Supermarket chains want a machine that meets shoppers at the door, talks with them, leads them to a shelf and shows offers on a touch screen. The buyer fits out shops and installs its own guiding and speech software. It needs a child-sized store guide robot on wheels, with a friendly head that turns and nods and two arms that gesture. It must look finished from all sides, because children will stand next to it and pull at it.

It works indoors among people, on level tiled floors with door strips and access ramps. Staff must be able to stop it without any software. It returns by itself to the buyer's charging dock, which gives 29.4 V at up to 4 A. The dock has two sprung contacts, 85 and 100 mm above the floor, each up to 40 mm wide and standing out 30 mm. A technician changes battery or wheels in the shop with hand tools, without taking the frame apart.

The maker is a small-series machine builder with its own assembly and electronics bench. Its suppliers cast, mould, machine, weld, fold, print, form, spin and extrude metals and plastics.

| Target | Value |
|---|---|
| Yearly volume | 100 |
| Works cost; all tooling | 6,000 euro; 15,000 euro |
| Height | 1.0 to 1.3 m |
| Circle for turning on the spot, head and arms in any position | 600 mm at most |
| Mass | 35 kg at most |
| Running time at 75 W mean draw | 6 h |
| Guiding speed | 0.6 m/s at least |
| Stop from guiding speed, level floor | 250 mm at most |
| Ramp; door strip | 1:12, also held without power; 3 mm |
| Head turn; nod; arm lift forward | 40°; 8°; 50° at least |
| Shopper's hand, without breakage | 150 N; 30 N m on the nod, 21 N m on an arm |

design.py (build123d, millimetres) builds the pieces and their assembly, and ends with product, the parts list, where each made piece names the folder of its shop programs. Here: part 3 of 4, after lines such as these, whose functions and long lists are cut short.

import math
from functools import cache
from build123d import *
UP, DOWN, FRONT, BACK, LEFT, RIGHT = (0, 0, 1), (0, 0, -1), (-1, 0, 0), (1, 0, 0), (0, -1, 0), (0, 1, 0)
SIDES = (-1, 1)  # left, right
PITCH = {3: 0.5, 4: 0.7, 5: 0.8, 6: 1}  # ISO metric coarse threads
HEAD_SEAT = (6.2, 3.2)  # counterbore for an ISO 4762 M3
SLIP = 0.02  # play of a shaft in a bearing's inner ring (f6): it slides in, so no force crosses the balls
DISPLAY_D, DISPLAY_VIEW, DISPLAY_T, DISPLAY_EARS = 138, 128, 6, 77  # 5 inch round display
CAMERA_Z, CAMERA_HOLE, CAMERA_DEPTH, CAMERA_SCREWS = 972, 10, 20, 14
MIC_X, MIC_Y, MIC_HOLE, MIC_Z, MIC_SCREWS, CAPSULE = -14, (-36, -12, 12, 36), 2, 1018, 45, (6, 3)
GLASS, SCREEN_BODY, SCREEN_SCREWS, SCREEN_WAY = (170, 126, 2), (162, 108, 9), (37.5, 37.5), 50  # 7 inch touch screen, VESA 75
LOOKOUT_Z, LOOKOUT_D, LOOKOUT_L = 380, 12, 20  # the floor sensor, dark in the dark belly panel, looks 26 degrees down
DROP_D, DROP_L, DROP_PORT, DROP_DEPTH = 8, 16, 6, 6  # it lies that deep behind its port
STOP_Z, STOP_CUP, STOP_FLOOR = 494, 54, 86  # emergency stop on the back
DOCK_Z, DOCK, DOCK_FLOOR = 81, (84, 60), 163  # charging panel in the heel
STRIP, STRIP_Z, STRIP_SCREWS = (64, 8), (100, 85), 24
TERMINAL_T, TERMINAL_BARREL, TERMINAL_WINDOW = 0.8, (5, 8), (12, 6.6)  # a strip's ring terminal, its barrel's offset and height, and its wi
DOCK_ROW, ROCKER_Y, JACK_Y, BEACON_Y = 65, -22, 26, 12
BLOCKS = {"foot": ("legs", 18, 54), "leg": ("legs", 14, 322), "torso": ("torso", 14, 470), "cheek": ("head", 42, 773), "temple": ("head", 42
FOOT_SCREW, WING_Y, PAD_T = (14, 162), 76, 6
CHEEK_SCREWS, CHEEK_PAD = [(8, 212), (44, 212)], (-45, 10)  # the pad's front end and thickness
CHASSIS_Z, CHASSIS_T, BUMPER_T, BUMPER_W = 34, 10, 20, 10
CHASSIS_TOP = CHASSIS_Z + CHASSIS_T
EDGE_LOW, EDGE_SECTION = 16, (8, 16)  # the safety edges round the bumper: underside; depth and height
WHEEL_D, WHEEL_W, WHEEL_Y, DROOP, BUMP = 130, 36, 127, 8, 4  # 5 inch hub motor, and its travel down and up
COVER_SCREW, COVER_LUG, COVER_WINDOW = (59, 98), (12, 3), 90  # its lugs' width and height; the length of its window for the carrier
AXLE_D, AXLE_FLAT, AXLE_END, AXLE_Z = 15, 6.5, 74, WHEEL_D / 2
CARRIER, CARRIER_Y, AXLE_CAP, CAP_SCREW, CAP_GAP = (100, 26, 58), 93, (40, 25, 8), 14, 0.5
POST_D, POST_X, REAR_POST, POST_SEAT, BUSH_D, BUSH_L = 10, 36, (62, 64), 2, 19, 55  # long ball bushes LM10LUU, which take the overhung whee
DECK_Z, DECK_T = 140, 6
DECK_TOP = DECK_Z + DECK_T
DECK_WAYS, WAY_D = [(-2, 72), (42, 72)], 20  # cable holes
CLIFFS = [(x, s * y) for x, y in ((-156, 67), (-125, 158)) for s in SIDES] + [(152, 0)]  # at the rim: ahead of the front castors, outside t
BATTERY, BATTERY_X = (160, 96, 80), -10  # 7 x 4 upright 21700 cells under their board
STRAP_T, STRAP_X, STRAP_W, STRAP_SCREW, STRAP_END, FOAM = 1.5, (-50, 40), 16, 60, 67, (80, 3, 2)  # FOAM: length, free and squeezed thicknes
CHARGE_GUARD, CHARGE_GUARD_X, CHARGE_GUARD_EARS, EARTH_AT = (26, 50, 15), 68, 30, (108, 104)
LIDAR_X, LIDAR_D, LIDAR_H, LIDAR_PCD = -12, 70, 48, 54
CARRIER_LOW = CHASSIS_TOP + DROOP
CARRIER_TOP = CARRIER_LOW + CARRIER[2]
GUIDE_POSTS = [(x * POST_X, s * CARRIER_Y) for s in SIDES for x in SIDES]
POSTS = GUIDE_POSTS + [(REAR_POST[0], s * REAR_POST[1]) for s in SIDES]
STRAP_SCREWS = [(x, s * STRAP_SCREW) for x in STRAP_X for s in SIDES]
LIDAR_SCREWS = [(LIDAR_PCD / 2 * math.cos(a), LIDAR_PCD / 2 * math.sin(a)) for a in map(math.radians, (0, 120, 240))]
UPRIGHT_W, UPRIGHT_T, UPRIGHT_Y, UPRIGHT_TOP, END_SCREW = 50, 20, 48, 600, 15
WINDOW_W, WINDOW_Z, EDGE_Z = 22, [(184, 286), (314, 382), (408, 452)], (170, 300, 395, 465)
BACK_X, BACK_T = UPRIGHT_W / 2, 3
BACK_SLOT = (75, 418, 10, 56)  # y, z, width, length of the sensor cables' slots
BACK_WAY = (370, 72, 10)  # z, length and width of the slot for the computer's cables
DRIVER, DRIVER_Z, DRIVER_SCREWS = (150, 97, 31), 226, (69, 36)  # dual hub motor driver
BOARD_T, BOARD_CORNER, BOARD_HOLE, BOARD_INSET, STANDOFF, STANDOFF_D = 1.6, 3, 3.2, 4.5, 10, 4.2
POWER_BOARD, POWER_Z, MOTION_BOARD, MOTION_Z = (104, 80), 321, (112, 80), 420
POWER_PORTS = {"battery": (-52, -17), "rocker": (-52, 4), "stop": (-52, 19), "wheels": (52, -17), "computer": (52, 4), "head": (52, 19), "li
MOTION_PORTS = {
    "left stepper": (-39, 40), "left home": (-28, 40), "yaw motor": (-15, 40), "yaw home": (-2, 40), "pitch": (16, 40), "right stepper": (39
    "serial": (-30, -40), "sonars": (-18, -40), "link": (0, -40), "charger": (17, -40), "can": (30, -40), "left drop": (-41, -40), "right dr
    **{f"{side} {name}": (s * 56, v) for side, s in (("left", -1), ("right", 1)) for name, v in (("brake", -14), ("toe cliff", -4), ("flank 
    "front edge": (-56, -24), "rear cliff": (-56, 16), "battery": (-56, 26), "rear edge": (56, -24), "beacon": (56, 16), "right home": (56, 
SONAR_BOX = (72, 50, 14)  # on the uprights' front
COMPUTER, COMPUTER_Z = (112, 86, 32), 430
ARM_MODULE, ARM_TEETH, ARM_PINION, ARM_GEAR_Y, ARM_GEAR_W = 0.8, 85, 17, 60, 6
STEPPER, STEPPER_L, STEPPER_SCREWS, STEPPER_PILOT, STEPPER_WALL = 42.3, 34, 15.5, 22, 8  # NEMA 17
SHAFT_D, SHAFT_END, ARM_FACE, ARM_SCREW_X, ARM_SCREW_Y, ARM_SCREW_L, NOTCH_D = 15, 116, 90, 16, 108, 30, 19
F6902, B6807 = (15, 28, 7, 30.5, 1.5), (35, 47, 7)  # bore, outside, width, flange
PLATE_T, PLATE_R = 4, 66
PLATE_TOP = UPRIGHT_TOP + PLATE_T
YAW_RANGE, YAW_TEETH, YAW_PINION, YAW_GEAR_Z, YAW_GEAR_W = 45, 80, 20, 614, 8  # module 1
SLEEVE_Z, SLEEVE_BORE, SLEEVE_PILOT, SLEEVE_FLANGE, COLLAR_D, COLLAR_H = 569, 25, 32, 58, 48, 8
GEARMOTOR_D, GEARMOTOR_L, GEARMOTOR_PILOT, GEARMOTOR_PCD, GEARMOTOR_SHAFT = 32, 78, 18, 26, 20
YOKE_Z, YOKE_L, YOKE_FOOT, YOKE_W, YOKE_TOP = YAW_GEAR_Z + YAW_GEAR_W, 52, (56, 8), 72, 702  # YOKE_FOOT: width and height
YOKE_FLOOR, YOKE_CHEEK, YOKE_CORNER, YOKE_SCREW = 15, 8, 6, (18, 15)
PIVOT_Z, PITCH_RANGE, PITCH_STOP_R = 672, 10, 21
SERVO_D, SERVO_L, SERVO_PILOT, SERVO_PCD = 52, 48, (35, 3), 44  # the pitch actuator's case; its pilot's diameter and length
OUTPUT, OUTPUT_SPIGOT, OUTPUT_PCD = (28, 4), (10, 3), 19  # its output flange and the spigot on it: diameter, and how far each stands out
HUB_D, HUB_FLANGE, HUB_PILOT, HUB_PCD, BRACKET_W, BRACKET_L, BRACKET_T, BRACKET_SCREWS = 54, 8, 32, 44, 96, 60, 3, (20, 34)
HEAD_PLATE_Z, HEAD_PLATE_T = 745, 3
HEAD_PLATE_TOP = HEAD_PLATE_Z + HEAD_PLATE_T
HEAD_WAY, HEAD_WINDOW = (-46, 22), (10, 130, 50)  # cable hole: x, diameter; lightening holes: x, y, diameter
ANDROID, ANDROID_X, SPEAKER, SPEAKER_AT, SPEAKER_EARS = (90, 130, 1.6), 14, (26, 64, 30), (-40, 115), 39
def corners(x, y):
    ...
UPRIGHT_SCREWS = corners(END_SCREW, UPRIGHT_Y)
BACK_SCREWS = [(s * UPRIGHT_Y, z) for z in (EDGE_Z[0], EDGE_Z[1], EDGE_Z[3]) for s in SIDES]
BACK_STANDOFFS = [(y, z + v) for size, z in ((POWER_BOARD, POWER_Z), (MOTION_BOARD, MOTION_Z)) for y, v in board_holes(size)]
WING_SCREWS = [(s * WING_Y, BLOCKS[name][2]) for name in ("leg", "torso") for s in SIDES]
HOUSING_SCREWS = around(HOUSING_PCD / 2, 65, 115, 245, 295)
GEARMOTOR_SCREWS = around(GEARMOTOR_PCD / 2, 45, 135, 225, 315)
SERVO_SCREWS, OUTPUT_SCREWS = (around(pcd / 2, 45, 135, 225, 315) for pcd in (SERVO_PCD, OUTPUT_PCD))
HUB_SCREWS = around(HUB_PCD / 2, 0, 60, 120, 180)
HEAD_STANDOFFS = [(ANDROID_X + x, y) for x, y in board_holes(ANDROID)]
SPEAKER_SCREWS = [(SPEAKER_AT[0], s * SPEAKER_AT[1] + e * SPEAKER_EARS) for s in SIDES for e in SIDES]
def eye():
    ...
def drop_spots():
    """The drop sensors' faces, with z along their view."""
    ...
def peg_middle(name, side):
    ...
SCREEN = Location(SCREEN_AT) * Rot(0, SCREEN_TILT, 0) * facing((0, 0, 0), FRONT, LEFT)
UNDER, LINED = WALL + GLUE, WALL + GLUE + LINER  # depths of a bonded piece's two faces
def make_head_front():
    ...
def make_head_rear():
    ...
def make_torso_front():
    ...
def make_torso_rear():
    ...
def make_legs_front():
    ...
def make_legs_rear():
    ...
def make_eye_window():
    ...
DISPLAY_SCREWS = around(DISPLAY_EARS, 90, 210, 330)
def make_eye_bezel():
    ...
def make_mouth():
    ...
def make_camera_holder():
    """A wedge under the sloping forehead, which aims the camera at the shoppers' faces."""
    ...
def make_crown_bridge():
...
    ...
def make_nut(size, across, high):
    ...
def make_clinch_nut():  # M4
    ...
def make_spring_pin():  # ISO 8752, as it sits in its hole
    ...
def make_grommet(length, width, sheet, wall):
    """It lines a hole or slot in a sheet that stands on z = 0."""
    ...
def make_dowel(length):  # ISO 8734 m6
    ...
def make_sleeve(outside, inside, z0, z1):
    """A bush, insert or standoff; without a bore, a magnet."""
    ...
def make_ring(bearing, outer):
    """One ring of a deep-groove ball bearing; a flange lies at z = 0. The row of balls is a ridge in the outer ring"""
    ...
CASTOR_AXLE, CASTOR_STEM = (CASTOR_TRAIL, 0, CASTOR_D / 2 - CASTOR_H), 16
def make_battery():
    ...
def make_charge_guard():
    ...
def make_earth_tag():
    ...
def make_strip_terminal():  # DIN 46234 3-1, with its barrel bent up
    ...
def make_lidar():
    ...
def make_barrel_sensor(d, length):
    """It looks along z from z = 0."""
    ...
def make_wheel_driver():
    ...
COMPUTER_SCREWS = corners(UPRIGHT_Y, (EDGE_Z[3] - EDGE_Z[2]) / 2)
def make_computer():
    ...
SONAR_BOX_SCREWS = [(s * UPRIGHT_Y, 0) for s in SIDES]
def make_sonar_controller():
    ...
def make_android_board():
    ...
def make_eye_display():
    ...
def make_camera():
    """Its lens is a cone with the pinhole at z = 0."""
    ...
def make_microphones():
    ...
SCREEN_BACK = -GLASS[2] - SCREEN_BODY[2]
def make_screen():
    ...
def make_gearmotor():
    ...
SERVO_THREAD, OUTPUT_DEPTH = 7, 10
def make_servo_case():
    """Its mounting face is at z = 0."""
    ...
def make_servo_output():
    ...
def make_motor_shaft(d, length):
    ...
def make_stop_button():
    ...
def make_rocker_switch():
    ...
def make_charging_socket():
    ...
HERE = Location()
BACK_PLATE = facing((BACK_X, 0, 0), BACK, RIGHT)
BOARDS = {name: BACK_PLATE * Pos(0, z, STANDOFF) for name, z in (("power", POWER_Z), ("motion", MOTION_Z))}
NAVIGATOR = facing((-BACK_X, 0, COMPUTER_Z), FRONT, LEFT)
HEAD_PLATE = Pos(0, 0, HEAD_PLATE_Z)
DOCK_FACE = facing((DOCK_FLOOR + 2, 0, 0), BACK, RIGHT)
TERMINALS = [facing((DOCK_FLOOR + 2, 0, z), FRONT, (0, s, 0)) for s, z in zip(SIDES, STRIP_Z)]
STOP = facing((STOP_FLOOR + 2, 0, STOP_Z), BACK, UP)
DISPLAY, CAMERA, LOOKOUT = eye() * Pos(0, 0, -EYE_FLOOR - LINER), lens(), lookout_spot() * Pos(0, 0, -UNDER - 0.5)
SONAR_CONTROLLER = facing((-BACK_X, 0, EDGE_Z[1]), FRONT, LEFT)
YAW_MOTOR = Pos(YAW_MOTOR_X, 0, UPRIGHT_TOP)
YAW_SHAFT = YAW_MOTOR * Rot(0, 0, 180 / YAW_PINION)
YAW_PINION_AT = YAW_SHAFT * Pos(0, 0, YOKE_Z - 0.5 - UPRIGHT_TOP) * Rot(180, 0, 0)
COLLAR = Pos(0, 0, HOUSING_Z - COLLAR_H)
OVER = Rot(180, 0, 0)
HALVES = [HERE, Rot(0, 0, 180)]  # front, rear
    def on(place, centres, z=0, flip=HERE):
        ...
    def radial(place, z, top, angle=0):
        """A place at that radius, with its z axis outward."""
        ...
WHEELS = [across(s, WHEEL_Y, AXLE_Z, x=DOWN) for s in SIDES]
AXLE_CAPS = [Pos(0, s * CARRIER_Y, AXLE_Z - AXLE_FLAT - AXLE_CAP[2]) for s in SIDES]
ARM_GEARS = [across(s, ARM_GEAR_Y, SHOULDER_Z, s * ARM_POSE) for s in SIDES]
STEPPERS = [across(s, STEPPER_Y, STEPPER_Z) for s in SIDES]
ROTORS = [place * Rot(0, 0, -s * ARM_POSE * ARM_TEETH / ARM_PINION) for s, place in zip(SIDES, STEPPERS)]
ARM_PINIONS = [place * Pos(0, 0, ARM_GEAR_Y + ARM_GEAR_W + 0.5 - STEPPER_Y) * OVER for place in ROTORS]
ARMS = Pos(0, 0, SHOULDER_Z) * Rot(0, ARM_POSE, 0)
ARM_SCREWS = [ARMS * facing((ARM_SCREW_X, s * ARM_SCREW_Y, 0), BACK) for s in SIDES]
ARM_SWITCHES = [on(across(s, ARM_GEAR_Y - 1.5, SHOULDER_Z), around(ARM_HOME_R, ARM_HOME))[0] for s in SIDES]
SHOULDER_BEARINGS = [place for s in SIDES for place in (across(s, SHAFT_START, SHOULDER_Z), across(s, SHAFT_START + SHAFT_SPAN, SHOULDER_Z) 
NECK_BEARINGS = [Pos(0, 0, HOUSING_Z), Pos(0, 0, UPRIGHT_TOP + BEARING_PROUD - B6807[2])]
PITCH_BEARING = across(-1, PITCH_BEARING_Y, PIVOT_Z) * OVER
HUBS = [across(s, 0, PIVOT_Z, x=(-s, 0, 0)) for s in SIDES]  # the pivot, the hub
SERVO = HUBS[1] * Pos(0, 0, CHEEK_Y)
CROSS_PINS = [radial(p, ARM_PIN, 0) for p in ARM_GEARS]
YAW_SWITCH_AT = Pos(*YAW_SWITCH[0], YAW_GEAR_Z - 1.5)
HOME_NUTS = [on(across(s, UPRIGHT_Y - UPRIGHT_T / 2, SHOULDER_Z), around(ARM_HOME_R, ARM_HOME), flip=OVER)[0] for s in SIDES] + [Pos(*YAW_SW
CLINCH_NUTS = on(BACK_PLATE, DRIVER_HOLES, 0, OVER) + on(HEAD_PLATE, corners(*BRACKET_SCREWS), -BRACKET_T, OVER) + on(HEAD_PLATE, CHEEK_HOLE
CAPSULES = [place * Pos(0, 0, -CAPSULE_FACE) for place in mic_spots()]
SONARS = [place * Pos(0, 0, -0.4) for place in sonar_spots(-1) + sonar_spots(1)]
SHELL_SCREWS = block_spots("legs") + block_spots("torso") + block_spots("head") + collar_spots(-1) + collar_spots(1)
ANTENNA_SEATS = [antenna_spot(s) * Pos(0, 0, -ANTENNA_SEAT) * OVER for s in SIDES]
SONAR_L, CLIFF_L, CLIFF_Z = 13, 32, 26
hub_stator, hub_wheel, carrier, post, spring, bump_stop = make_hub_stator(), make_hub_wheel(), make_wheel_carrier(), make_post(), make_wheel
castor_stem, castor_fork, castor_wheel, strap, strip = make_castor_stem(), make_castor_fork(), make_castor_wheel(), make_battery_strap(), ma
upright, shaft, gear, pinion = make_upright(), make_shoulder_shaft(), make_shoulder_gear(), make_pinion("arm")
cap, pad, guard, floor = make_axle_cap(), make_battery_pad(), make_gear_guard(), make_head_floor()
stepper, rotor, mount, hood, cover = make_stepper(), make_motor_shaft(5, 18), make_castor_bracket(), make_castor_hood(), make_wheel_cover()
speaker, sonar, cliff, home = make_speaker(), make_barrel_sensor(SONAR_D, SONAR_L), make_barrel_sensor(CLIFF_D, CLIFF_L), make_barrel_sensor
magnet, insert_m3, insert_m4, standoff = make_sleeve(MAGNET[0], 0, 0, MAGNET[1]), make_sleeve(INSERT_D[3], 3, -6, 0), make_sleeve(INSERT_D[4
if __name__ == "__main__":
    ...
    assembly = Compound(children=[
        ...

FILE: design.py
        *[p * post for p in on(HERE, POSTS, CHASSIS_TOP - POST_SEAT)],  # Post
        *[p * make_button_screw(6, 20) for p in on(HERE, POSTS, CHASSIS_Z, OVER)],  # Post screw
        *[Pos(0, s * CARRIER_Y, AXLE_Z) * carrier for s in SIDES],  # Wheel carrier
        *[p * make_sleeve(BUSH_D - 0.02, POST_D, -BUSH_L, 0) for p in on(HERE, GUIDE_POSTS, CARRIER_LOW + BUSH_SEAT)],  # Bush
        *[p * hub_stator for p in WHEELS],  # Hub stator
        *[p * hub_wheel for p in WHEELS],  # Hub wheel
        *[p * cap for p in AXLE_CAPS],  # Axle cap
        *[p * make_cap_screw(6, 20) for place in AXLE_CAPS for p in on(place, CAP_SCREWS, 0, OVER)],  # Axle screw
        *[p * spring for p in on(HERE, GUIDE_POSTS, CARRIER_TOP)],  # Wheel spring

        *[Pos(0, s * WHEEL_Y, CHASSIS_TOP) * Rot(0, 0, 90 - 90 * s) * cover for s in SIDES],  # Wheel cover
        *[p * make_flange_screw(4, 10) for p in on(HERE, COVER_SCREWS, CHASSIS_TOP + COVER_LUG[1])],  # Cover screw
        Pos(0, 0, CHASSIS_Z - CHASSIS_T) * make_battery_tray(),  # Battery tray-1
        Pos(BATTERY_X, 0, CHASSIS_Z) * make_battery(),  # Battery-1
        *[Pos(x, 0, CHASSIS_Z) * strap for x in STRAP_X],  # Battery strap
        *[Pos(x, 0, CHASSIS_Z + STRAP_H - STRAP_T) * pad for x in STRAP_X],  # Battery pad
        *[p * make_button_screw(4, 8) for p in on(HERE, STRAP_SCREWS, CHASSIS_Z + STRAP_T)],  # Strap screw
        *[p * make_button_screw(5, 20) for p in on(HERE, TRAY_SCREWS, CHASSIS_Z - CHASSIS_T, OVER)],  # Tray screw
        Pos(CHARGE_GUARD_X, 0, DECK_TOP) * make_charge_guard(),  # Charge guard-1
        *[p * make_button_screw(3, 8) for p in on(HERE, CHARGE_GUARD_SCREWS, DECK_TOP + 2)],  # Charge guard screw
        Pos(*EARTH_AT, CHASSIS_TOP) * make_earth_tag(),  # Earth tag-1
        Pos(*EARTH_AT, CHASSIS_TOP + 1) * make_button_screw(4, 8),  # Earth screw-1
        Pos(0, 0, DECK_Z) * make_deck(),  # Deck-1
        *[p * make_grommet(WAY_D, WAY_D, DECK_T, 1.5) for p in on(HERE, DECK_HOLES, DECK_Z)],  # Deck grommet
        *[p * make_button_screw(6, 16) for p in on(HERE, POSTS, DECK_TOP)],  # Deck screw
        *[p * bump_stop for p in on(HERE, BUMP_SCREWS, DECK_Z - BUMP_L)],  # Bump stop
        *[p * make_button_screw(5, 16) for p in on(HERE, BUMP_SCREWS, DECK_TOP)],  # Bump screw
        Pos(LIDAR_X, 0, DECK_TOP) * make_lidar(),  # Lidar-1
        *[p * make_button_screw(3, 10) for p in on(Pos(LIDAR_X, 0), LIDAR_SCREWS, DECK_Z, OVER)],  # Lidar screw
        *[Pos(0, s * UPRIGHT_Y) * Rot(0, 0, 90 - 90 * s) * upright for s in SIDES],  # Upright
        *[p * make_button_screw(6, 16) for p in on(HERE, UPRIGHT_SCREWS, DECK_Z, OVER)],  # Upright screw
        BACK_PLATE * make_back_plate(),  # Back plate-1
        *[BACK_PLATE * Pos(s * BACK_SLOT[0], BACK_SLOT[1]) * Rot(0, 0, 90) * make_grommet(BACK_SLOT[3], BACK_SLOT[2], BACK_T, 1) for s in SIDES],  # Side grommet
        BACK_PLATE * Pos(0, BACK_WAY[0]) * make_grommet(*BACK_WAY[1:], BACK_T, 1),  # Middle grommet-1
        *[p * make_clinch_nut() for p in CLINCH_NUTS],  # Clinch nut
        *[p * make_button_screw(4, 10) for p in on(BACK_PLATE, BACK_SCREWS, BACK_T)],  # Back plate screw
        *[p * standoff for p in on(BACK_PLATE, BACK_STANDOFFS) + on(HEAD_PLATE, HEAD_STANDOFFS)],  # Standoff
        BACK_PLATE * Pos(0, DRIVER_Z, BACK_T) * make_wheel_driver(),  # Wheel driver-1
        *[p * make_button_screw(4, 8) for p in on(BACK_PLATE, DRIVER_HOLES, BACK_T + 3)],  # Driver screw
        BOARDS["power"] * make_power_board(),  # Power board-1
        BOARDS["motion"] * make_motion_board(),  # Motion board-1
        *[p * make_button_screw(3, 6) for p in on(BACK_PLATE, BACK_STANDOFFS, STANDOFF + BOARD_T) + on(HEAD_PLATE, HEAD_STANDOFFS, STANDOFF + BOARD_T)],  # Board screw
        NAVIGATOR * make_computer(),  # Navigation computer-1
        *[p * make_button_screw(4, 8) for p in on(NAVIGATOR, COMPUTER_SCREWS, 2)],  # Computer screw
        SONAR_CONTROLLER * make_sonar_controller(),  # Sonar controller-1
        *[p * make_button_screw(4, 8) for p in on(SONAR_CONTROLLER, SONAR_BOX_SCREWS, 2)],  # Sonar controller screw
        *[p * make_ring(F6902, True) for p in SHOULDER_BEARINGS],  # Shoulder bearing outer
        *[p * make_ring(F6902, False) for p in SHOULDER_BEARINGS],  # Shoulder bearing inner
        *[p * Pos(0, 0, SHAFT_START - ARM_GEAR_Y) * shaft for p in ARM_GEARS],  # Shoulder shaft
        *[p * gear for p in ARM_GEARS],  # Shoulder gear
        *[p * Pos(*pin, ARM_GEAR_W - 12) * make_dowel(12) for p, pin in zip(ARM_GEARS, ARM_PINS)],  # Arm stop pin
        *[p * stepper for p in STEPPERS],  # Stepper
        *[p * rotor for p in ROTORS],  # Stepper shaft
        *[p * make_cap_screw(3, 8) for place in STEPPERS for p in on(place, corners(STEPPER_SCREWS, STEPPER_SCREWS), STEPPER_WALL - HEAD_SEAT[1])],  # Stepper screw
        *[p * pinion for p in ARM_PINIONS],  # Shoulder pinion
        *[p * make_spring_pin() for p in CROSS_PINS],  # Cross pin
        ARMS * make_arm(-1),  # Left arm-1
        ARMS * make_arm(1),  # Right arm-1
        *[p * make_button_screw(5, ARM_SCREW_L) for p in ARM_SCREWS],  # Arm screw
        *[p * home for p in ARM_SWITCHES + [YAW_SWITCH_AT]],  # Home switch
        *[p * make_nut(*HOME_NUT) for p in HOME_NUTS],  # Home switch nut
        *[p * Pos(*at) * magnet for p, at in zip(ARM_GEARS + [Pos(0, 0, YAW_GEAR_Z)], ARM_MAGNETS + YAW_MAGNET)],  # Magnet
        Pos(0, 0, UPRIGHT_TOP) * make_shoulder_plate(),  # Shoulder plate-1
        *[p * make_cap_screw(5, 12) for p in on(HERE, UPRIGHT_SCREWS, PLATE_TOP)],  # Shoulder plate screw
        Pos(0, 0, HOUSING_Z) * make_neck_housing(),  # Neck housing-1
        *[p * make_button_screw(3, 10) for p in on(HERE, HOUSING_SCREWS, PLATE_TOP)],  # Housing screw
        *[p * make_ring(B6807, True) for p in NECK_BEARINGS],  # Neck bearing outer
        *[p * make_ring(B6807, False) for p in NECK_BEARINGS],  # Neck bearing inner
        Pos(0, 0, SLEEVE_Z) * make_neck_sleeve(),  # Neck sleeve-1
        COLLAR * make_neck_collar(),  # Neck collar-1
        *[radial(COLLAR, COLLAR_SET, (B6807[0] - SLIP) / 2 + 6, a) * make_set_screw(4, 6) for a in COLLAR_ANGLES],  # Collar screw
        Pos(0, 0, YAW_GEAR_Z) * make_neck_gear(),  # Neck gear-1
        Pos(*YAW_PIN[0], YOKE_Z - 21) * make_dowel(20),  # Neck stop pin-1
        YAW_MOTOR * make_gearmotor(),  # Gearmotor-1
        YAW_SHAFT * make_motor_shaft(6, GEARMOTOR_SHAFT),  # Gearmotor shaft-1
        *[p * make_button_screw(3, 8) for p in on(YAW_MOTOR, GEARMOTOR_SCREWS, PLATE_T)],  # Yaw motor screw
        YAW_PINION_AT * make_pinion("neck"),  # Neck pinion-1
        *[p * make_set_screw(3, 4) for p in [radial(q, PINIONS["arm"][2] + PINIONS["arm"][4] / 2, 6) for q in ARM_PINIONS] + [radial(YAW_PINION_AT, PINIONS["neck"][2] + PINIONS["neck"][4] / 2, 6.5)]],  # Pinion screw
        *[p * guard for p in HALVES],  # Gear guard
        *[p * make_cap_screw(3, 10) for p in on(HERE, GUARD_SCREWS, PLATE_TOP + PAD_T)],  # Guard screw
        Pos(0, 0, YOKE_Z) * make_neck_yoke(),  # Neck yoke-1
        *[p * make_cap_screw(4, 20) for p in on(HERE, YOKE_SCREWS, YAW_GEAR_Z - FLANGE_T, OVER)],  # Yoke screw
        SERVO * make_servo_case(),  # Pitch actuator-1
        SERVO * make_servo_output(),  # Pitch actuator output-1
        *[p * make_button_screw(4, 14) for p in on(SERVO, SERVO_SCREWS, YOKE_CHEEK)],  # Actuator screw
        HUBS[1] * make_pitch_hub(),  # Pitch hub-1
        *[p * make_cap_screw(4, 25) for p in on(HUBS[1], OUTPUT_SCREWS, HUB_END)],  # Output screw
        PITCH_BEARING * make_ring(F6902, True),  # Pitch bearing outer-1
        PITCH_BEARING * make_ring(F6902, False),  # Pitch bearing inner-1
        HUBS[0] * make_pitch_pivot(),  # Pitch pivot-1
        HUBS[0] * Pos(*PIVOT_STOP, HUB_FACE - PITCH_PIN) * make_dowel(PITCH_PIN),  # Pitch stop pin-1
        Pos(0, 0, PIVOT_Z) * make_tilt_bracket(),  # Tilt bracket-1
        *[p * make_button_screw(4, 10) for place in HUBS for p in on(place, HUB_SCREWS, HUB_END)],  # Hub screw
        HEAD_PLATE * make_head_plate(),  # Head plate-1
        HEAD_PLATE * Pos(HEAD_WAY[0], 0) * make_grommet(HEAD_WAY[1], HEAD_WAY[1], HEAD_PLATE_T, 1.5),  # Head grommet-1
        *[p * make_button_screw(4, 10) for p in on(HEAD_PLATE, corners(*BRACKET_SCREWS), HEAD_PLATE_T)],  # Head plate screw
        HEAD_PLATE * Pos(ANDROID_X, 0, STANDOFF) * make_android_board(),  # Android board-1
        *[Pos(SPEAKER_AT[0], s * SPEAKER_AT[1], HEAD_PLATE_TOP) * speaker for s in SIDES],  # Speaker
        *[p * make_button_screw(3, 6) for p in on(HERE, SPEAKER_SCREWS, HEAD_PLATE_TOP + 2)],  # Speaker screw
        HERE * make_legs_front(),  # Legs front-1
        HERE * make_legs_rear(),  # Legs rear-1
        HERE * make_wedge(),  # Wedge-1
        HERE * make_lidar_throat(),  # Lidar throat-1
        *[p * sonar for p in SONARS],  # Sonar
        HERE * make_dock_panel(),  # Dock panel-1
        *[p * insert_m3 for p in on(HERE, DOCK_SCREWS, CHASSIS_TOP, OVER)],  # Dock insert
        *[p * make_flange_screw(3, 16) for p in on(HERE, DOCK_SCREWS, CHASSIS_Z, OVER)],  # Dock screw
        *[Pos(DOCK_FLOOR + 2, 0, z) * Rot(0, 90, 0) * strip for z in STRIP_Z],  # Charging strip
        *[p * make_button_screw(3, 6) for p in on(DOCK_FACE, [(s * STRIP_SCREWS, z) for z in STRIP_Z for s in SIDES], -2, OVER)],  # Strip screw
        *[p * make_strip_terminal() for p in TERMINALS],  # Strip terminal
        *[p * Pos(0, 0, TERMINAL_T) * make_button_screw(3, 5) for p in TERMINALS],  # Terminal screw
        DOCK_FACE * Pos(ROCKER_Y, DOCK_ROW) * make_rocker_switch(),  # Power switch-1
        DOCK_FACE * Pos(JACK_Y, DOCK_ROW) * make_charging_socket(),  # Charging socket-1
        DOCK_FACE * Pos(JACK_Y, DOCK_ROW, -6) * make_nut(8, 13, 4),  # Socket nut-1
        DOCK_FACE * Pos(BEACON_Y, DOCK_ROW, 2) * make_barrel_sensor(5.1, 12),  # Dock receiver-1
        HERE * make_torso_front(),  # Torso front-1
        HERE * make_torso_rear(),  # Torso rear-1
        HERE * make_belly_panel(),  # Belly panel-1
        LOOKOUT * make_barrel_sensor(LOOKOUT_D, LOOKOUT_L),  # Floor sensor-1
        *[p * make_barrel_sensor(DROP_D, DROP_L) for p in drop_spots()],  # Drop sensor
        HERE * make_belt(),  # Belt-1
        HERE * make_screen_housing(),  # Screen housing-1
        SCREEN * make_screen(),  # Screen-1
        *[p * make_button_screw(4, 8) for p in on(SCREEN, corners(*SCREEN_SCREWS), SCREEN_BACK - 3, OVER)],  # Screen screw
        HERE * make_stop_cup(),  # Stop cup-1
        STOP * make_stop_button(),  # Stop button-1
        STOP * make_sleeve(28, 22, -7, -2),  # Stop nut-1
        HERE * make_head_front(),  # Head front-1
        HERE * make_head_rear(),  # Head rear-1
        *[p * floor for p in HALVES],  # Head floor
        eye() * make_eye_window(),  # Eye window-1
        eye() * make_eye_bezel(),  # Eye bezel-1
        DISPLAY * make_eye_display(),  # Eye display-1
        *[p * make_tapping_screw() for p in on(DISPLAY, DISPLAY_SCREWS, -DISPLAY_T - 3, OVER)],  # Display screw
        HERE * make_mouth(),  # Mouth-1
        HERE * make_camera_holder(),  # Camera holder-1
        CAMERA * make_camera(),  # Camera-1
        *[p * make_tapping_screw() for p in on(CAMERA, [(s * CAMERA_SCREWS, 0) for s in SIDES], -CAMERA_DEPTH - BOARD_T, OVER)],  # Camera screw
        HERE * make_crown_bridge(),  # Crown bridge-1
        Pos(MIC_X, 0, MIC_Z) * make_microphones(),  # Microphone array-1
        *[p * make_sleeve(CAPSULE[0], 0, -CAPSULE[1], 0) for p in CAPSULES],  # Microphone
        *[Pos(MIC_X, s * MIC_SCREWS, MIC_Z - BOARD_T) * OVER * make_tapping_screw() for s in SIDES],  # Microphone screw
        HERE * make_antenna(-1),  # Left antenna-1
        HERE * make_antenna(1),  # Right antenna-1
        *[p * insert_m4 for p in ANTENNA_SEATS],  # Antenna insert
        *[p * Pos(0, 0, 3) * make_button_screw(4, 10) for p in ANTENNA_SEATS],  # Antenna screw
        HERE * make_shell_block("foot", -1),  # Left foot block-1
        HERE * make_shell_block("foot", 1),  # Right foot block-1
        HERE * make_shell_block("leg", -1),  # Left leg block-1
        HERE * make_shell_block("leg", 1),  # Right leg block-1
        HERE * make_shell_block("torso", -1),  # Left torso block-1
        HERE * make_shell_block("torso", 1),  # Right torso block-1
        HERE * make_shell_block("cheek", -1),  # Left cheek block-1
        HERE * make_shell_block("cheek", 1),  # Right cheek block-1
        HERE * make_shell_block("temple", -1),  # Left temple block-1
        HERE * make_shell_block("temple", 1),  # Right temple block-1
        *[p * insert_m4 for p in on(BACK_PLATE, WING_SCREWS)],  # Wing insert
        *[p * make_flange_screw(4, 10) for p in on(BACK_PLATE, WING_SCREWS, BACK_T)],  # Wing screw
        *[p * make_flange_screw(4, 16) for p in on(HERE, FOOT_SCREWS, CHASSIS_TOP + PAD_T)],  # Foot screw
        *[p * make_flange_screw(4, 16) for p in on(HERE, CHEEK_HOLES, HEAD_PLATE_TOP + CHEEK_PAD[1])],  # Cheek screw
        *[p * Pos(0, 0, -UNDER - 0.1) * insert_m3 for p in SHELL_SCREWS],  # Shell insert
        *[p * Pos(0, 0, 0.1) * make_flange_screw(3, 10) for p in SHELL_SCREWS],  # Shell screw
    ])

    def cable(d, finish, *route):
        """Through corner points, each rounded to over three diameters; a name says which body carries the points after it."""
        body, stops = "base", []
        for item in route:
            if isinstance(item, str):
                body = item
            else:
                stops.append((body, Vector(item)))
        ways = [(b[1] - a[1]).normalized() for a, b in zip(stops, stops[1:])]
        through = [(*stops[0], ways[0])]
        for (body, corner), before, after in zip(stops[1:], ways, ways[1:]):
            lead = 3.4 * d * math.tan(math.radians(before.get_angle(after)) / 2)
            through += [(body, corner - before * lead, before), (body, corner + after * lead, after)][lead < 0.5:]
        through.append((*stops[-1], ways[-1]))
        return {"d": d, "finish": finish, "through": [[body, [round(v, 2) for v in point], [round(v, 3) for v in way]] for body, point, way in through]}

    def pair(d, beside, *route):
        """A red and a black core side by side; at the start, the red one lies that way."""
        points, shifts = [Vector(point) for point in route], [Vector(beside) * (d / 2 + 0.2)]
        ways = [(b - a).normalized() for a, b in zip(points, points[1:])]
        for before, after in zip(ways, ways[1:] + ways[-1:]):
            shifts.append(shifts[-1] - before * shifts[-1].dot(before + after) / before.dot(before + after))
        return [cable(d, finish, *(point + s * shift for point, shift in zip(points, shifts))) for s, finish in ((1, RED), (-1, BLACK))]

    def plug(board, name, out):
        """A point in a socket at a board's edge, and one that far before its mouth."""
        u, v = {"power": POWER_PORTS, "motion": MOTION_PORTS}[board][name]
        way = (0, math.copysign(1, v)) if abs(v) == POWER_BOARD[1] / 2 else (math.copysign(1, u), 0)
        return [(BOARDS[board] * Pos(u + k * way[0], v + k * way[1], BOARD_T + 3)).position for k in (-4, out)]

    def tail(place, length, out):
        """Where a lead leaves the back of a unit, and a point that far behind it."""
        return [(place * Pos(0, 0, -length - k * out)).position for k in (0, 1)]

    def side_lead(place, side):
        """Where a drop sensor's lead leaves its inner side, and a point beyond it."""
        middle, way = (place * Pos(0, 0, 3 - DROP_L)).position, Plane(place).z_dir.cross(Vector(UP)).normalized() * -side
        return [middle + way * reach for reach in (DROP_D / 2, DROP_D / 2 + 9)]

    def lane(side, i, j, z):
        """One of nine ways side by side through the deck's front hole, and up outside the upright."""
        return DECK_WAYS[0][0] + 4 * i, side * (DECK_WAYS[0][1] + 1 + 3.5 * j), z

    def from_the_toe(side, i, j, z):
        return [(-88, *lane(side, i, j, z)[1:]), lane(side, i, j, z)]

    def over_the_wheel(side, shift):
        """Inward through the rear clip of a wheel's cover."""
        x, z = CLIPS[1]
        return [(x + shift, side * y, CHASSIS_TOP + z) for y in (WHEEL_Y + 14, CARRIER_Y - 3 * shift)]

    def up_the_front(side, i, j, name):
        """Up a lane, and through the back plate to the motion board."""
        port = plug("motion", name, lane(1, i, j, 0)[1] - MOTION_BOARD[0] / 2)
        return [lane(side, i, j, port[0].Z), *port[::-1]]

    def to_the_sonar_controller(side, i, j, port):
        x, y, z = -BACK_X - SONAR_BOX[2] / 2, side * (6 + 8 * port), 205 + 10 * port
        return [lane(side, i, j, z), (x, *lane(side, i, j, z)[1:]), (x, y, z), (x, y, EDGE_Z[1] - SONAR_BOX[1] / 2)]

    def up_the_back(side, board, name, x, y):
        port = plug(board, name, y - {"power": POWER_BOARD, "motion": MOTION_BOARD}[board][0] / 2)
        return [(x, side * y, 200), (x, side * y, port[0].Z - 24), *port[::-1]]

    def through_the_neck(x, y):
        return [(x, y, 520), (x, y, 560), "neck", (x, y, UNDER_SERVO)]

    def android(y, out=24):
        return [(ANDROID_X - ANDROID[0] / 2 - k * out, y, HEAD_PLATE_Z + STANDOFF + 7) for k in (1, 0)]

    HAND = {-1: "left", 1: "right"}
    RED, BLACK, GREY, BLUE = "red rubber", "black rubber", "grey rubber", "blue rubber"
    BATTERY_TOP, EDGE_TOP, LEAD_Y, UNDER_SERVO = CHASSIS_Z + BATTERY[2], EDGE_LOW + EDGE_SECTION[1], AXLE_END + 2.5, (YOKE_Z + YOKE_FLOOR + PIVOT_Z - SERVO_D / 2) / 2
    DROP_WAY = BACK_WAY[1] / 2 - 3.5
    COMPUTER_LOW, COMPUTER_HIGH, DRIVER_LOW = COMPUTER_Z - COMPUTER[1] / 2, COMPUTER_Z + COMPUTER[1] / 2, DRIVER_Z - DRIVER[1] / 2

    def battery_port(y, x):
        """Out of the battery's top, and back under the deck as far as x."""
        return [(60, y, BATTERY_TOP), (60, y, BATTERY_TOP + 15), (x, y, BATTERY_TOP + 15)]

    def strip_lead(k, out):
        """Out of the barrel of a charging strip's terminal."""
        return tail(TERMINALS[k] * Pos(TERMINAL_BARREL[0], 0) * OVER, TERMINAL_BARREL[1], out)

    def charge_port(y, x):
        """Up behind the deck at x, and into the charge guard's back."""
        return [(x, y, DECK_TOP + 8), (CHARGE_GUARD_X + CHARGE_GUARD[0] / 2, y, DECK_TOP + 8)]

    # Supply rails. The battery's and the wheel driver's leads are pairs of 2.5 mm2 cores, the charging leads of 1 mm2; the others are sheathed cables with all their poles.
    # VBAT    25.2 V (21 to 29.4), 15 A fuse: battery, power board. The rocker switch closes the main relay. The battery's board counts the charge, and reports it on a serial lead.
    # RUN     VBAT behind one contact of the stop button. It alone feeds both wheel brakes (0.25 A each) and the drive relay's coil; the controller switches their low sides.
    # VDRIVE  25.2 V: drive relay, 16 A. It feeds the wheel driver (8 A, 16 A peak), and the motion board's drivers and the pitch actuator (4 A fuse).
    #         RUN charges it through 33 ohm and a resettable fuse first: the controller closes the relay only when it is up, and stops all drives if it stays up without RUN.
    #         A diode takes braking current back to the battery, also past the open relays, and a suppressor clips the spikes.
    # Stop    RUN falls: the relay opens, and the springs close the brakes of wheels and head, as they do when it is off or flat. The button's other contact is the wheel driver's stop input.
    #         The driver pushes and brakes with no more than those 46 N. The rear castors stay down up to 67 N, which is all that the tyres grip.
    #         It takes bends at 1 m/s2 at most, so the inner castors stay down too.
    # +12 V   2 x 2 A, converters on the power board: navigation computer with its fan, lidar, floor sensor and screen; Android board with eye, camera, microphones and speakers.
    # +5 V    1 A, converter on the motion board: its controller, the yaw encoder, home switches, accelerometer, sonar controller with eight sonars, drop and cliff sensors and dock receiver.
    # Sensing The floor sensor sees a drop or a sill from 0.33 m before the castors on, and it slows to 0.3 m/s there. It reverses at 0.15 m/s.
    #         Stopped against a sill, it backs off and comes again at 0.3 m/s. On ramps, which the map marks, it holds 0.4 m/s. The navigation computer reports sills and ramps to the controller.
    #         It goes faster than 0.3 m/s only while both drop sensors see the floor. The cliff sensors at the rim serve below that speed (a stop of 0.04 m), and in turns on the spot.
    #         Lidar and sonars slow it to 0.15 m/s near anything. The safety edges (8k2, monitored) lie under the shell's rim, and stop it for feet and what else gets under there.
    #         A knock on a shell stops it by the accelerometer, and a steady push by the wheels' following error.
    # Ground  one plated screw hole of the power board ties the frame to it, and an earth lead the coated chassis.
    # Charge  29.4 V, 4 A: strips and socket each have a diode in the charge guard, so the strips are dead off the dock. It tells the controller of a charger, which then keeps the brakes on.
    # Hub motors with their Hall sensors and encoders: wheel driver. It and the pitch actuator end the CAN bus. Steppers: two A4988. Yaw gearmotor: a DRV8871.
    # On each board, plugs of one series and size have one pin-out, so a lead that fits the wrong socket burns nothing.
    # The leads of the shells' sonars, stop button, screen and face have a keyed plug and 250 mm of slack, so that a shell comes off.
    # Covers and hoods keep that slack off the wheels and the castors.
    # Plugs, that slack and the ties that hold the harness to uprights and yoke are not drawn
    CABLES = [
        *pair(3.6, LEFT, *battery_port(-44, 96), (94, -48, 156), (62, -64, 170), *up_the_back(-1, "power", "battery", 42, 72)),
        cable(2, GREY, *battery_port(-34, 100), (100, -36, 152), (72, -52, 176), *up_the_back(-1, "motion", "battery", 47, 76)),
        cable(3, BLACK, (DOCK_FLOOR - 15.1, ROCKER_Y, DOCK_ROW), (137, ROCKER_Y, DOCK_ROW), (128, -34, 100), (92, -70, 132), (80, -76, 156), (56, -78, 172), *up_the_back(-1, "power", "rocker", 42, 81)),
        cable(2.5, RED, *strip_lead(0, 17), (96, -18, 128), *charge_port(-18, 96)),
        cable(2.5, BLACK, *strip_lead(1, 11), (132, 0, 112), (96, -13, 130), *charge_port(-13, 96)),
        *pair(2.5, LEFT, (DOCK_FLOOR - 11, JACK_Y, DOCK_ROW), (138, JACK_Y, DOCK_ROW), (96, 2, 110), *charge_port(2, 96)),
        *pair(2.5, LEFT, *battery_port(16, 96), *charge_port(16, 96)),
        cable(2, GREY, (CHARGE_GUARD_X, 17, DECK_TOP + CHARGE_GUARD[2]), (CHARGE_GUARD_X, 17, 200), (60, 17, 364), *plug("motion", "charger", 16)[::-1]),
        cable(2.5, "green rubber", (EARTH_AT[0] + 11, EARTH_AT[1], CHASSIS_TOP + 4), (EARTH_AT[0] + 11, EARTH_AT[1], 68), (94, 64, 130), (90, 56, 152), (66, 52, 176), (63, 47.5, 356.5), (BACK_X + STANDOFF + BOARD_T + 1.65, 47.5, 356.5)),
        cable(2, RED, (62, 0, STOP_Z - 10), (62, -8, 366), (62, -20, 292), (46, -20, 282), (46, -20, DRIVER_Z + DRIVER[1] / 2)),
        cable(2.5, RED, (56, -10, STOP_Z), (56, -62, STOP_Z), (52, -68, 366), *plug("power", "stop", 16)[::-1]),
        *pair(3.6, UP, *plug("power", "wheels", 30), (40, 82, 250), (40, DRIVER[0] / 2 - 13, 250)),
        cable(5, RED, plug("power", "link", 1)[0], plug("motion", "link", 1)[0]),
        cable(3, RED, *plug("power", "computer", 14), (48, 62, BACK_WAY[0]), (48, 22, BACK_WAY[0]), (-34, 22, BACK_WAY[0]), (-34, 22, COMPUTER_LOW)),
        cable(2.5, GREY, *plug("motion", "serial", 10), (-34, -24, BACK_WAY[0]), (-34, -24, COMPUTER_LOW)),
        cable(2, GREY, *plug("motion", "can", 8), (60, 36, 366), (60, 36, 288), (46, 36, 280), (46, 36, DRIVER_Z + DRIVER[1] / 2)),
        cable(3, GREY, (15.5, 24, DECK_TOP + 10), (15.5, 24, 330), (-34, 0, 368), (-34, 0, COMPUTER_LOW)),
        cable(4, BLACK, *tail(SCREEN, -SCREEN_BACK, 30), (-44, -14, 496), (-44, -14, COMPUTER_HIGH)),
        cable(3, BLACK, *tail(LOOKOUT, LOOKOUT_L, 8), (-66, -8, 430), (-68, -26, 492), (-44, -26, 492), (-44, -26, COMPUTER_HIGH)),
        *[cable(2, GREY, *side_lead(place, s), (-30, s * DROP_WAY, BACK_WAY[0]), (32, s * DROP_WAY, BACK_WAY[0]), *plug("motion", f"{HAND[s]} drop", 10)[::-1]) for s, place in zip(SIDES, drop_spots())],
        cable(3, GREY, *plug("motion", "sonars", 10), (-32, -18, BACK_WAY[0]), (-32, -18, EDGE_Z[1] + SONAR_BOX[1] / 2)),
        *[cable(5, BLACK, f"{HAND[s]} carrier", (AXLE_D / 2, s * LEAD_Y, AXLE_Z), (42, s * LEAD_Y, AXLE_Z), "base", (42, s * 69, 112), (42, s * 69, 152), (45, s * 54, 168), (45, s * 54, DRIVER_LOW)) for s in SIDES],
        *[cable(2.5, BLACK, f"{HAND[s]} carrier", (-AXLE_D / 2, s * LEAD_Y, AXLE_Z), (-22, s * LEAD_Y, AXLE_Z), (-22, s * LEAD_Y, 88), "base", lane(s, 0, 1, 114), *up_the_front(s, 0, 1, f"{HAND[s]} brake")) for s in SIDES],
        *[cable(2.5, GREY, *tail(SONARS[2 * k + outer], SONAR_L, 14), *from_the_toe(s, -1, outer - 1, 108), *to_the_sonar_controller(s, -1, outer - 1, 1 - outer)) for k, s in enumerate(SIDES) for outer in (0, 1)],
        *[cable(2, GREY, *tail(place, SONAR_L, 12), (40, s * 156, 112), *over_the_wheel(s, -1.3), (48, s * 76, 116), (28, s * 76, 116), lane(s, 0, -1, 118), *to_the_sonar_controller(s, 0, -1, 2)) for s, place in zip(SIDES, SONARS[4:6])],
        *[cable(2, GREY, *tail(place, SONAR_L, 8), (140, s * 62, 92), (78, s * 76, 124), (28, s * 76, 124), lane(s, 1, -1, 126), *to_the_sonar_controller(s, 1, -1, 3)) for s, place in zip(SIDES, SONARS[6:])],
        *[cable(2.5, GREY, (x, y, CLIFF_Z + CLIFF_L), (x, y, 76), *from_the_toe(s, 0, 0, 100), *up_the_front(s, 0, 0, f"{HAND[s]} toe cliff")) for s, (x, y) in zip(SIDES, CLIFFS[:2])],
        *[cable(2.5, GREY, (x, y, CLIFF_Z + CLIFF_L), (x, y, 76), *from_the_toe(s, -1, 1, 120), *up_the_front(s, -1, 1, f"{HAND[s]} flank cliff")) for s, (x, y) in zip(SIDES, CLIFFS[2:4])],
        cable(2.5, GREY, (*CLIFFS[4], CLIFF_Z + CLIFF_L), (*CLIFFS[4], 72), (112, -26, 104), (104, -28, 148), (72, -36, 176), *up_the_back(-1, "motion", "rear cliff", 51, 72)),
        cable(2.5, BLACK, (-50, -179.5, EDGE_TOP), (-50, -179.5, 62), (-76, -156, 76), (-76, -73, 95), lane(-1, 1, 0, 95), *up_the_front(-1, 1, 0, "front edge")),
        cable(2.5, BLACK, (37, 172.8, EDGE_TOP), (37, 172.8, 56), (55, 156, 76), (57, 149, 100), *over_the_wheel(1, 1.3), (46, 77, 132), (46, 77, 160), *up_the_back(1, "motion", "rear edge", 47, 76)),
        cable(2.5, GREY, (DOCK_FLOOR - 8, BEACON_Y, DOCK_ROW), (124, BEACON_Y - 6, DOCK_ROW), (108, 26, 139), (72, 30, 176), *up_the_back(1, "motion", "beacon", 51, 72)),
        *[cable(3, BLACK, *plug("motion", f"{HAND[s]} stepper", 28), (22, s * 21, 488), (8, s * 21, 488)) for s in SIDES],
        cable(2, GREY, *plug("motion", "left home", 40), (28, -22, 546), *tail(ARM_SWITCHES[0], HOME_L, 12)[::-1]),
        cable(2, GREY, *plug("motion", "right home", 9), (40, 62, 496), (34, 22, 540), *tail(ARM_SWITCHES[1], HOME_L, 12)[::-1]),
        cable(3, BLACK, *plug("motion", "yaw motor", 44), (46, -7, 515), (46, -7, UPRIGHT_TOP - GEARMOTOR_L)),
        cable(2, GREY, *plug("motion", "yaw home", 24), (28, -12, 506), (27, -16, 552), *tail(YAW_SWITCH_AT, HOME_L, 18)[::-1]),
        cable(3.5, BLACK, *plug("motion", "pitch", 27), (24, 10, 492), (5, 5, 504), *through_the_neck(5, 5), (46, -4, UNDER_SERVO), (46, -12, PIVOT_Z), (SERVO_D / 2, -12, PIVOT_Z)),
        cable(3, RED, *plug("power", "head", 18), (54, 66, 366), (54, 62, 486), (30, 2, 482), (-3, 4, 484), *through_the_neck(-3, 4), (-48, 5, UNDER_SERVO), (-68, 6, 684), "head", (HEAD_WAY[0], 4, 728), *android(0, 15)),
        cable(4, BLUE, (-44, 12, COMPUTER_HIGH), (-44, 12, 490), (-3, -4, 500), *through_the_neck(-3, -4), (-48, -4, UNDER_SERVO), (-70, -6, 684), "head", (HEAD_WAY[0], -4, 728), (HEAD_WAY[0], -4, HEAD_PLATE_Z + STANDOFF + 7), android(-18)[1]),
        cable(4, BLACK, "head", *tail(DISPLAY, DISPLAY_T + 3, 40), *android(18, 40)),
        cable(3, BLACK, "head", *tail(CAMERA, CAMERA_DEPTH + BOARD_T, 40), (-70, -16, 800), *[Vector(p) + Vector(0, 0, 4) for p in android(-18, 36)]),
        cable(3, GREY, "head", (MIC_X, 0, MIC_Z - BOARD_T), (MIC_X, 0, 980), (-52, 0, 800), *[Vector(p) + Vector(0, 0, 4) for p in android(0, 20)]),
        *[cable(1.2, BLACK, "head", *tail(place, CAPSULE[1], 5), (MIC_X, y, MIC_Z + 3)) for place, y in zip(CAPSULES, MIC_Y)],
        *[cable(2, RED, "head", (SPEAKER_AT[0], s * (SPEAKER_AT[1] - SPEAKER[1] / 2), HEAD_PLATE_TOP + 14), *android(s * 36, 10)) for s in SIDES]]

    def made(name, material, finish):
        return {name: {"folder": name.lower().replace(" ", "_"), "material": material, "finish": finish}}

    def bought(name, what, finish=None, grams=None, threads=(), **more):
        return {name: {"bought": what, **({"finish": finish} if finish else {}), **({"grams": grams} if grams else {}), **({"threads": list(threads)} if threads else {}), **more}}

    def male(d, pitch, z0, z1):
        return {"male": True, "d": d, "pitch": pitch, "from": [0, 0, z0], "to": [0, 0, z1]}

    def female(d, centres, z0, z1, pitch=None):
        return [{"male": False, "d": d, "pitch": pitch or PITCH[d], "from": [x, y, z0], "to": [x, y, z1]} for x, y in centres]

    def each(name, *numbers):
        """each("Post", 6) gives Post-1 to Post-6, each("Post", 3, 4) Post-3 and Post-4."""
        return [f"{name}-{k}" for k in range(numbers[0] if len(numbers) > 1 else 1, numbers[-1] + 1)]

    def put(copies, way=None, travel=40, **more):
        way = Plane(way).z_dir if isinstance(way, Location) else way
        return {"put": [copies] if isinstance(copies, str) else copies, **({"from": [round(v, 5) for v in way], "travel": travel} if way else {}), **more}

    def group(name, *steps):
        return {"group": name, "steps": list(steps)}

    def bearing(name, k):
        return [f"{name} bearing outer-{k}", f"{name} bearing inner-{k}"]

    def shell_screws(name, first, last):
        return [put(f"{name}-{k}", SHELL_SCREWS[k - 1], 25) for k in range(first, last + 1)]

    def block_group(name, k, side):
        """A shell block with its inserts; k counts the shell screws."""
        block = f"{HAND[side].title()} {name} block-1"
        wing = [put(f"Wing insert-{k - 2}", BACK)] if name in ("leg", "torso") else []
        return [group(f"block {k}", put(block), *shell_screws("Shell insert", k, k), *wing), put(f"@block {k}", path=[[round(-4 * v, 3) for v in Plane(peg_middle(name, side)).z_dir], [90, 0, 0]])]

    def carrier_unit(k):
        return [group(f"carrier {k}", put(f"Wheel carrier-{k}"), put(each("Bush", 2 * k - 1, 2 * k), DOWN)), put(f"@carrier {k}", UP, 110)]

    def wheel_steps(k):
        return [put([f"Hub stator-{k}", f"Hub wheel-{k}"], DOWN, 130), put(f"Axle cap-{k}", DOWN, 60), put(each("Axle screw", 2 * k - 1, 2 * k), DOWN, 60)]

    def upright_unit(k, s):
        out, inward = (0, s, 0), (0, -s, 0)
        return [
            group(
                f"upright {k}", put(f"Upright-{k}"), put(bearing("Shoulder", 2 * k - 1), inward), put(bearing("Shoulder", 2 * k), out), put(f"Home switch-{k}", inward), put(f"Home switch nut-{k}", inward),
                group(f"stepper {k}", put([f"Stepper-{k}", f"Stepper shaft-{k}"]), put(f"Shoulder pinion-{k}", out), put(f"Pinion screw-{k}", radial(ARM_PINIONS[k - 1], 0, 0))),
                put(f"@stepper {k}", inward, 60), put(each("Stepper screw", 4 * k - 3, 4 * k), out), put(f"Shoulder shaft-{k}", inward, 90),
                group(f"gear {k}", put(f"Shoulder gear-{k}"), put(f"Arm stop pin-{k}", inward), put(f"Magnet-{k}", inward)),
                put(f"@gear {k}", out, 70), put(f"Cross pin-{k}", CROSS_PINS[k - 1])),
            put(f"@upright {k}", UP, 60)]

    def follower(name, drive, ratio, mine, other):
        return {"follows": name, "drive": drive, "ratio": ratio, "between": [mine, other]}

    def hinge(name, parent, at, axis, **more):
        return {"name": name, "type": "hinge", "on": parent, "moves": name, "at": list(at), "axis": list(axis), **more}

    PAIRS = ((1, -1), (2, 1))  # copy number and side
    WHITE, DARK, COAL, NYLON = "white paint", "#3a3d40 paint", "black paint", "light grey plastic"
    ALU, SHEET = "aluminium 6061-T6", "aluminium 5052-H32"
    HUB_MOTOR = "brushless hub servo motor 5 inch 24 V 100 W with Hall sensors, encoder, spring-applied brake 1.5 N m and tyre"
    STEPPER_MOTOR = "stepper motor NEMA 17 x 34, 24 V 1 A, 0.3 N m"
    GEARMOTOR = "DC motor 24 V 12 W with 100:1 gearhead and encoder, 32 mm, 0.8 N m at 80 rpm"
    ACTUATOR = "servo actuator 24 V 20 W, 52 mm, with 36:1 planetary gearbox, output bearing, absolute encoder, CAN and spring-applied brake, 5 N m"
    SHAFT_BEARING, NECK_BEARING = "flanged ball bearing F6902-2RS C3 15 x 28 x 7", "ball bearing 6807-2RS 35 x 47 x 7"
    CASTOR, SAFETY_EDGE = "swivel castor 50 mm with M8 stem, 40 kg", "self-adhesive safety edge 8 x 16 with 8k2 end resistor and lead, 24 V"

    product = {
        "name": "Store guide robot",
        "yearly": 100,
        "pieces": {
            **{k: v for name in ("Head front", "Head rear", "Torso front", "Torso rear", "Legs front", "Legs rear") for k, v in made(name, "ABS", "white plastic").items()},
            **made("Eye window", "acrylic", "clear"), **made("Eye bezel", "PA12", COAL), **made("Mouth", "PA12", COAL),
            **made("Camera holder", "PA12", NYLON), **made("Crown bridge", "PA12", NYLON), **made("Gear guard", "PA12", WHITE), **made("Head floor", "PA12", WHITE),
            **made("Left antenna", "PA12", "#70757c paint"), **made("Right antenna", "PA12", "#70757c paint"),
            **made("Screen housing", "PA12", WHITE), **made("Left arm", "PA12", WHITE), **made("Right arm", "PA12", WHITE), **made("Lidar throat", "PA12", NYLON),
            **made("Belly panel", "PA12", DARK), **made("Belt", "PA12", DARK), **made("Wedge", "PA12", DARK), **made("Stop cup", "PA12", DARK), **made("Dock panel", "PA12", DARK),
            **{k: v for name in BLOCKS for s in SIDES for k, v in made(f"{HAND[s].title()} {name} block", "PA12", NYLON).items()},
            **made("Chassis", "mild steel S235", COAL), **made("Bumper", "rubber EPDM", BLACK), **made("Wheel carrier", ALU, "aluminium"), **made("Axle cap", "steel C45", "zinc steel"),
            **made("Castor bracket", "mild steel S235", COAL),
            **made("Wheel cover", "PA12", NYLON), **made("Castor hood", "PA12", NYLON),
            **made("Post", "hardened shaft steel", "steel"), **made("Wheel spring", "spring steel", "spring steel"), **made("Bump stop", "acetal (POM)", "black plastic"),
            **made("Battery tray", "mild steel S235", COAL), **made("Battery strap", SHEET, "aluminium"), **made("Deck", SHEET, "aluminium"), **made("Charging strip", "brass C360", "nickel"),
            **made("Upright", ALU, "aluminium"), **made("Back plate", SHEET, "aluminium"), **made("Power board", "FR4", "green"), **made("Motion board", "FR4", "green"),
            **made("Shoulder shaft", "stainless steel 303", "stainless steel"), **made("Shoulder gear", "aluminium 7075-T6", "dark grey aluminium"), **made("Shoulder pinion", "steel C45", "blackened steel"),
            **made("Shoulder plate", SHEET, "aluminium"), **made("Neck housing", ALU, "aluminium"), **made("Neck sleeve", ALU, "aluminium"), **made("Neck collar", ALU, "aluminium"),
            **made("Neck gear", "aluminium 7075-T6", "dark grey aluminium"), **made("Neck pinion", "steel C45", "blackened steel"), **made("Neck yoke", ALU, "aluminium"),
            **made("Pitch pivot", ALU, "aluminium"), **made("Pitch hub", ALU, "aluminium"), **made("Tilt bracket", SHEET, "aluminium"), **made("Head plate", SHEET, "aluminium"),
            **bought("Hub stator", HUB_MOTOR, "steel", 1400), **bought("Hub wheel", HUB_MOTOR, BLACK, 1000),
            **bought("Castor stem", CASTOR, "zinc steel", 40, [male(8, 1.25, 0, CASTOR_STEM)]), **bought("Castor fork", CASTOR, "zinc steel", 55), **bought("Castor wheel", CASTOR, "dark grey rubber", 40),
            **bought("Front edge", SAFETY_EDGE, BLACK, 65, material="rubber EPDM"), **bought("Rear edge", SAFETY_EDGE, BLACK, 55, material="rubber EPDM"),
            **bought("Bush", "long sealed linear ball bearing LM10LUU 10 x 19 x 55", "steel", 62),
            **bought("Battery", "lithium-ion battery pack 7S4P 21700, 25.2 V 20 Ah, with protection board, charge counter, thermistor and charge port", "#1f66c8 plastic", 2400),
            **bought("Battery pad", "self-adhesive foam tape 16 x 3", BLACK, 1, material="foam"), **bought("Earth tag", "ring terminal M4", "nickel", 1),
            **bought("Strip terminal", "angled ring terminal M3", "nickel", 0.6),
            **bought("Charge guard", "two-input ideal diode module 40 V 10 A with 7.5 A fuse and input-present output", "black plastic", 30),
            **bought("Deck grommet", "rubber grommet 20 x 6", BLACK, 2, material="rubber EPDM"), **bought("Head grommet", "rubber grommet 22 x 3", BLACK, 2, material="rubber EPDM"),
            **bought("Side grommet", "rubber grommet strip for 3 mm sheet", BLACK, 1, material="rubber EPDM"), **bought("Middle grommet", "rubber grommet strip for 3 mm sheet", BLACK, 1, material="rubber EPDM"),
            **bought("Cross pin", "slotted spring pin ISO 8752 5 x 26", "spring steel", 2.5),
            **bought("Arm stop pin", "hardened dowel pin ISO 8734 6 x 12", "steel", 2.7), **bought("Neck stop pin", "hardened dowel pin ISO 8734 6 x 20", "steel", 4.4),
            **bought("Pitch stop pin", "hardened dowel pin ISO 8734 6 x 16", "steel", 3.6),
            **bought("Lidar", "2D scanning lidar 12 m, 5 V 2 W", "black plastic", 190, female(3, LIDAR_SCREWS, 0, 6)),
            **bought("Sonar", "ultrasonic transducer 14 mm, 40 kHz", "black plastic", 6), **bought("Sonar controller", "ultrasonic ranging controller for 8 transducers, 5 V 1 W, serial", "black plastic", 55),
            **bought("Floor sensor", "time-of-flight sensor 12 mm, 8 x 8 zones over 45 degrees, USB 5 V", "black plastic", 5),
            **bought("Drop sensor", "time-of-flight distance switch 8 mm, 1 m, 100 Hz, 5 V, with side lead", "black plastic", 3),
            **bought("Cliff sensor", "infrared distance sensor M12, 5 V", "nickel", 16, [male(CLIFF_D, 1, -2, -CLIFF_L)]),
            **bought("Home switch", "Hall effect sensor M6, 5 V", "nickel", 4, [male(HOME_D, 0.5, 0, -HOME_L)]),
            **bought("Cliff sensor nut", "lock nut M12 x 1", "nickel", 4, female(CLIFF_D, [(0, 0)], 0, CLIFF_NUT[2], 1)),
            **bought("Home switch nut", "lock nut M6 x 0.5", "nickel", 1, female(HOME_D, [(0, 0)], 0, HOME_NUT[2], 0.5)),
            **bought("Dock receiver", "infrared receiver 5 mm, 5 V", "black plastic", 1),
            **bought("Wheel driver", "dual hub motor servo driver 24 V 2 x 15 A with CAN and stop input", "dark grey paint", 430),
            **bought("Navigation computer", "embedded computer 12 V 15 W with heat sink and fan", "dark grey paint", 380),
            **bought("Android board", "Android single-board computer 12 V 8 W with heat sink and audio amplifier", "green plastic", 150),
            **bought("Screen", "7 inch touch screen 12 V 3 W with cover glass", "#0a0e16 plastic", 290, female(4, corners(*SCREEN_SCREWS), SCREEN_BACK, SCREEN_BACK + 6)),
            **bought("Eye display", "round display 5 inch, 5 V 2 W", "#1668d0 plastic", 140), **bought("Camera", "USB camera module 1280 x 720 with cone pinhole lens, 5 V", "black plastic", 10),
            **bought("Microphone array", "array board for four microphones, USB 5 V", "green plastic", 8), **bought("Microphone", "electret microphone capsule 6 mm, 3 V", "black plastic", 0.3),
            **bought("Speaker", "boxed loudspeaker 4 ohm 5 W", "black plastic", 60),
            **bought("Stepper", STEPPER_MOTOR, "black paint", 214, female(3, corners(STEPPER_SCREWS, STEPPER_SCREWS), 0, -4.5)), **bought("Stepper shaft", STEPPER_MOTOR, "steel", 6),
            **bought("Gearmotor", GEARMOTOR, "steel", 250, female(3, GEARMOTOR_SCREWS, 0, -6)), **bought("Gearmotor shaft", GEARMOTOR, "steel", 11),
            **bought("Pitch actuator", ACTUATOR, "black paint", 340, female(4, SERVO_SCREWS, 0, -SERVO_THREAD)),
            **bought("Pitch actuator output", ACTUATOR, "steel", 60, female(4, OUTPUT_SCREWS, OUTPUT[1], OUTPUT[1] - SERVO_THREAD)),
            **bought("Stop button", "latching emergency stop switch 22 mm, two break contacts, 24 V 3 A", "#d01818 plastic", 45, [male(22, 1, 0, -12)]),
            **bought("Stop nut", "panel nut M22 x 1", "black plastic", 2, female(22, [(0, 0)], -7, -2, 1)),
            **bought("Power switch", "SWITCH rocker"), **bought("Charging socket", "JACK 5.5x2.1"), **bought("Socket nut", "ISO4035 M8x1"), **bought("Castor nut", "ISO7040 M8"),
            **bought("Shoulder bearing outer", SHAFT_BEARING, "steel", 12), **bought("Shoulder bearing inner", SHAFT_BEARING, "steel", 6),
            **bought("Neck bearing outer", NECK_BEARING, "steel", 18), **bought("Neck bearing inner", NECK_BEARING, "steel", 10),
            **bought("Pitch bearing outer", SHAFT_BEARING, "steel", 12), **bought("Pitch bearing inner", SHAFT_BEARING, "steel", 6),
            **{k: v for name, size, length, finish, grams in (
                ("Shell screw", 3, 10, WHITE, 0.8), ("Dock screw", 3, 16, "blackened steel", 1), ("Wing screw", 4, 10, "blackened steel", 1.5), ("Cover screw", 4, 10, "blackened steel", 1.5),
                ("Foot screw", 4, 16, "blackened steel", 2), ("Cheek screw", 4, 16, "blackened steel", 2))
                for k, v in bought(name, f"flanged button head screw ISO 7380-2 M{size} x {length}", finish, grams, [male(size, PITCH[size], 0, -length)]).items()},
            **{name: {"bought": what} for what, names in {
                "ISO7380 M6x20": ("Post screw",), "ISO7380 M6x16": ("Deck screw", "Upright screw"), "ISO7380 M5x16": ("Castor bracket screw", "Bump screw"), "ISO7380 M5x20": ("Tray screw",),
                "ISO7380 M4x8": ("Driver screw", "Computer screw", "Sonar controller screw", "Strap screw", "Earth screw", "Screen screw"),
                "ISO7380 M4x10": ("Back plate screw", "Hub screw", "Antenna screw", "Head plate screw"), "ISO7380 M4x14": ("Actuator screw",),
                "ISO7380 M3x5": ("Terminal screw",), "ISO7380 M3x6": ("Board screw", "Speaker screw", "Strip screw"), "ISO7380 M3x8": ("Yaw motor screw", "Charge guard screw"), "ISO7380 M3x10": ("Lidar screw", "Housing screw"),
                "ISO4762 M3x8": ("Stepper screw",), "ISO4762 M3x10": ("Guard screw",), "ISO4762 M4x20": ("Yoke screw",), "ISO4762 M4x25": ("Output screw",),
                "ISO4762 M5x12": ("Shoulder plate screw",), "ISO7380 M5x30": ("Arm screw",), "ISO4762 M6x20": ("Axle screw",),
                "ISO4026 M3x4": ("Pinion screw",), "ISO4026 M4x6": ("Collar screw",),
                "TAPPING 2.9x9.5": ("Display screw", "Camera screw", "Microphone screw"), "INSERT M3x6": ("Shell insert", "Dock insert"), "INSERT M4x8": ("Wing insert", "Antenna insert"),
                "STANDOFF M3x10": ("Standoff",), "CLINCH M4": ("Clinch nut",), "MAGNET 4x2": ("Magnet",)}.items() for name in names}},
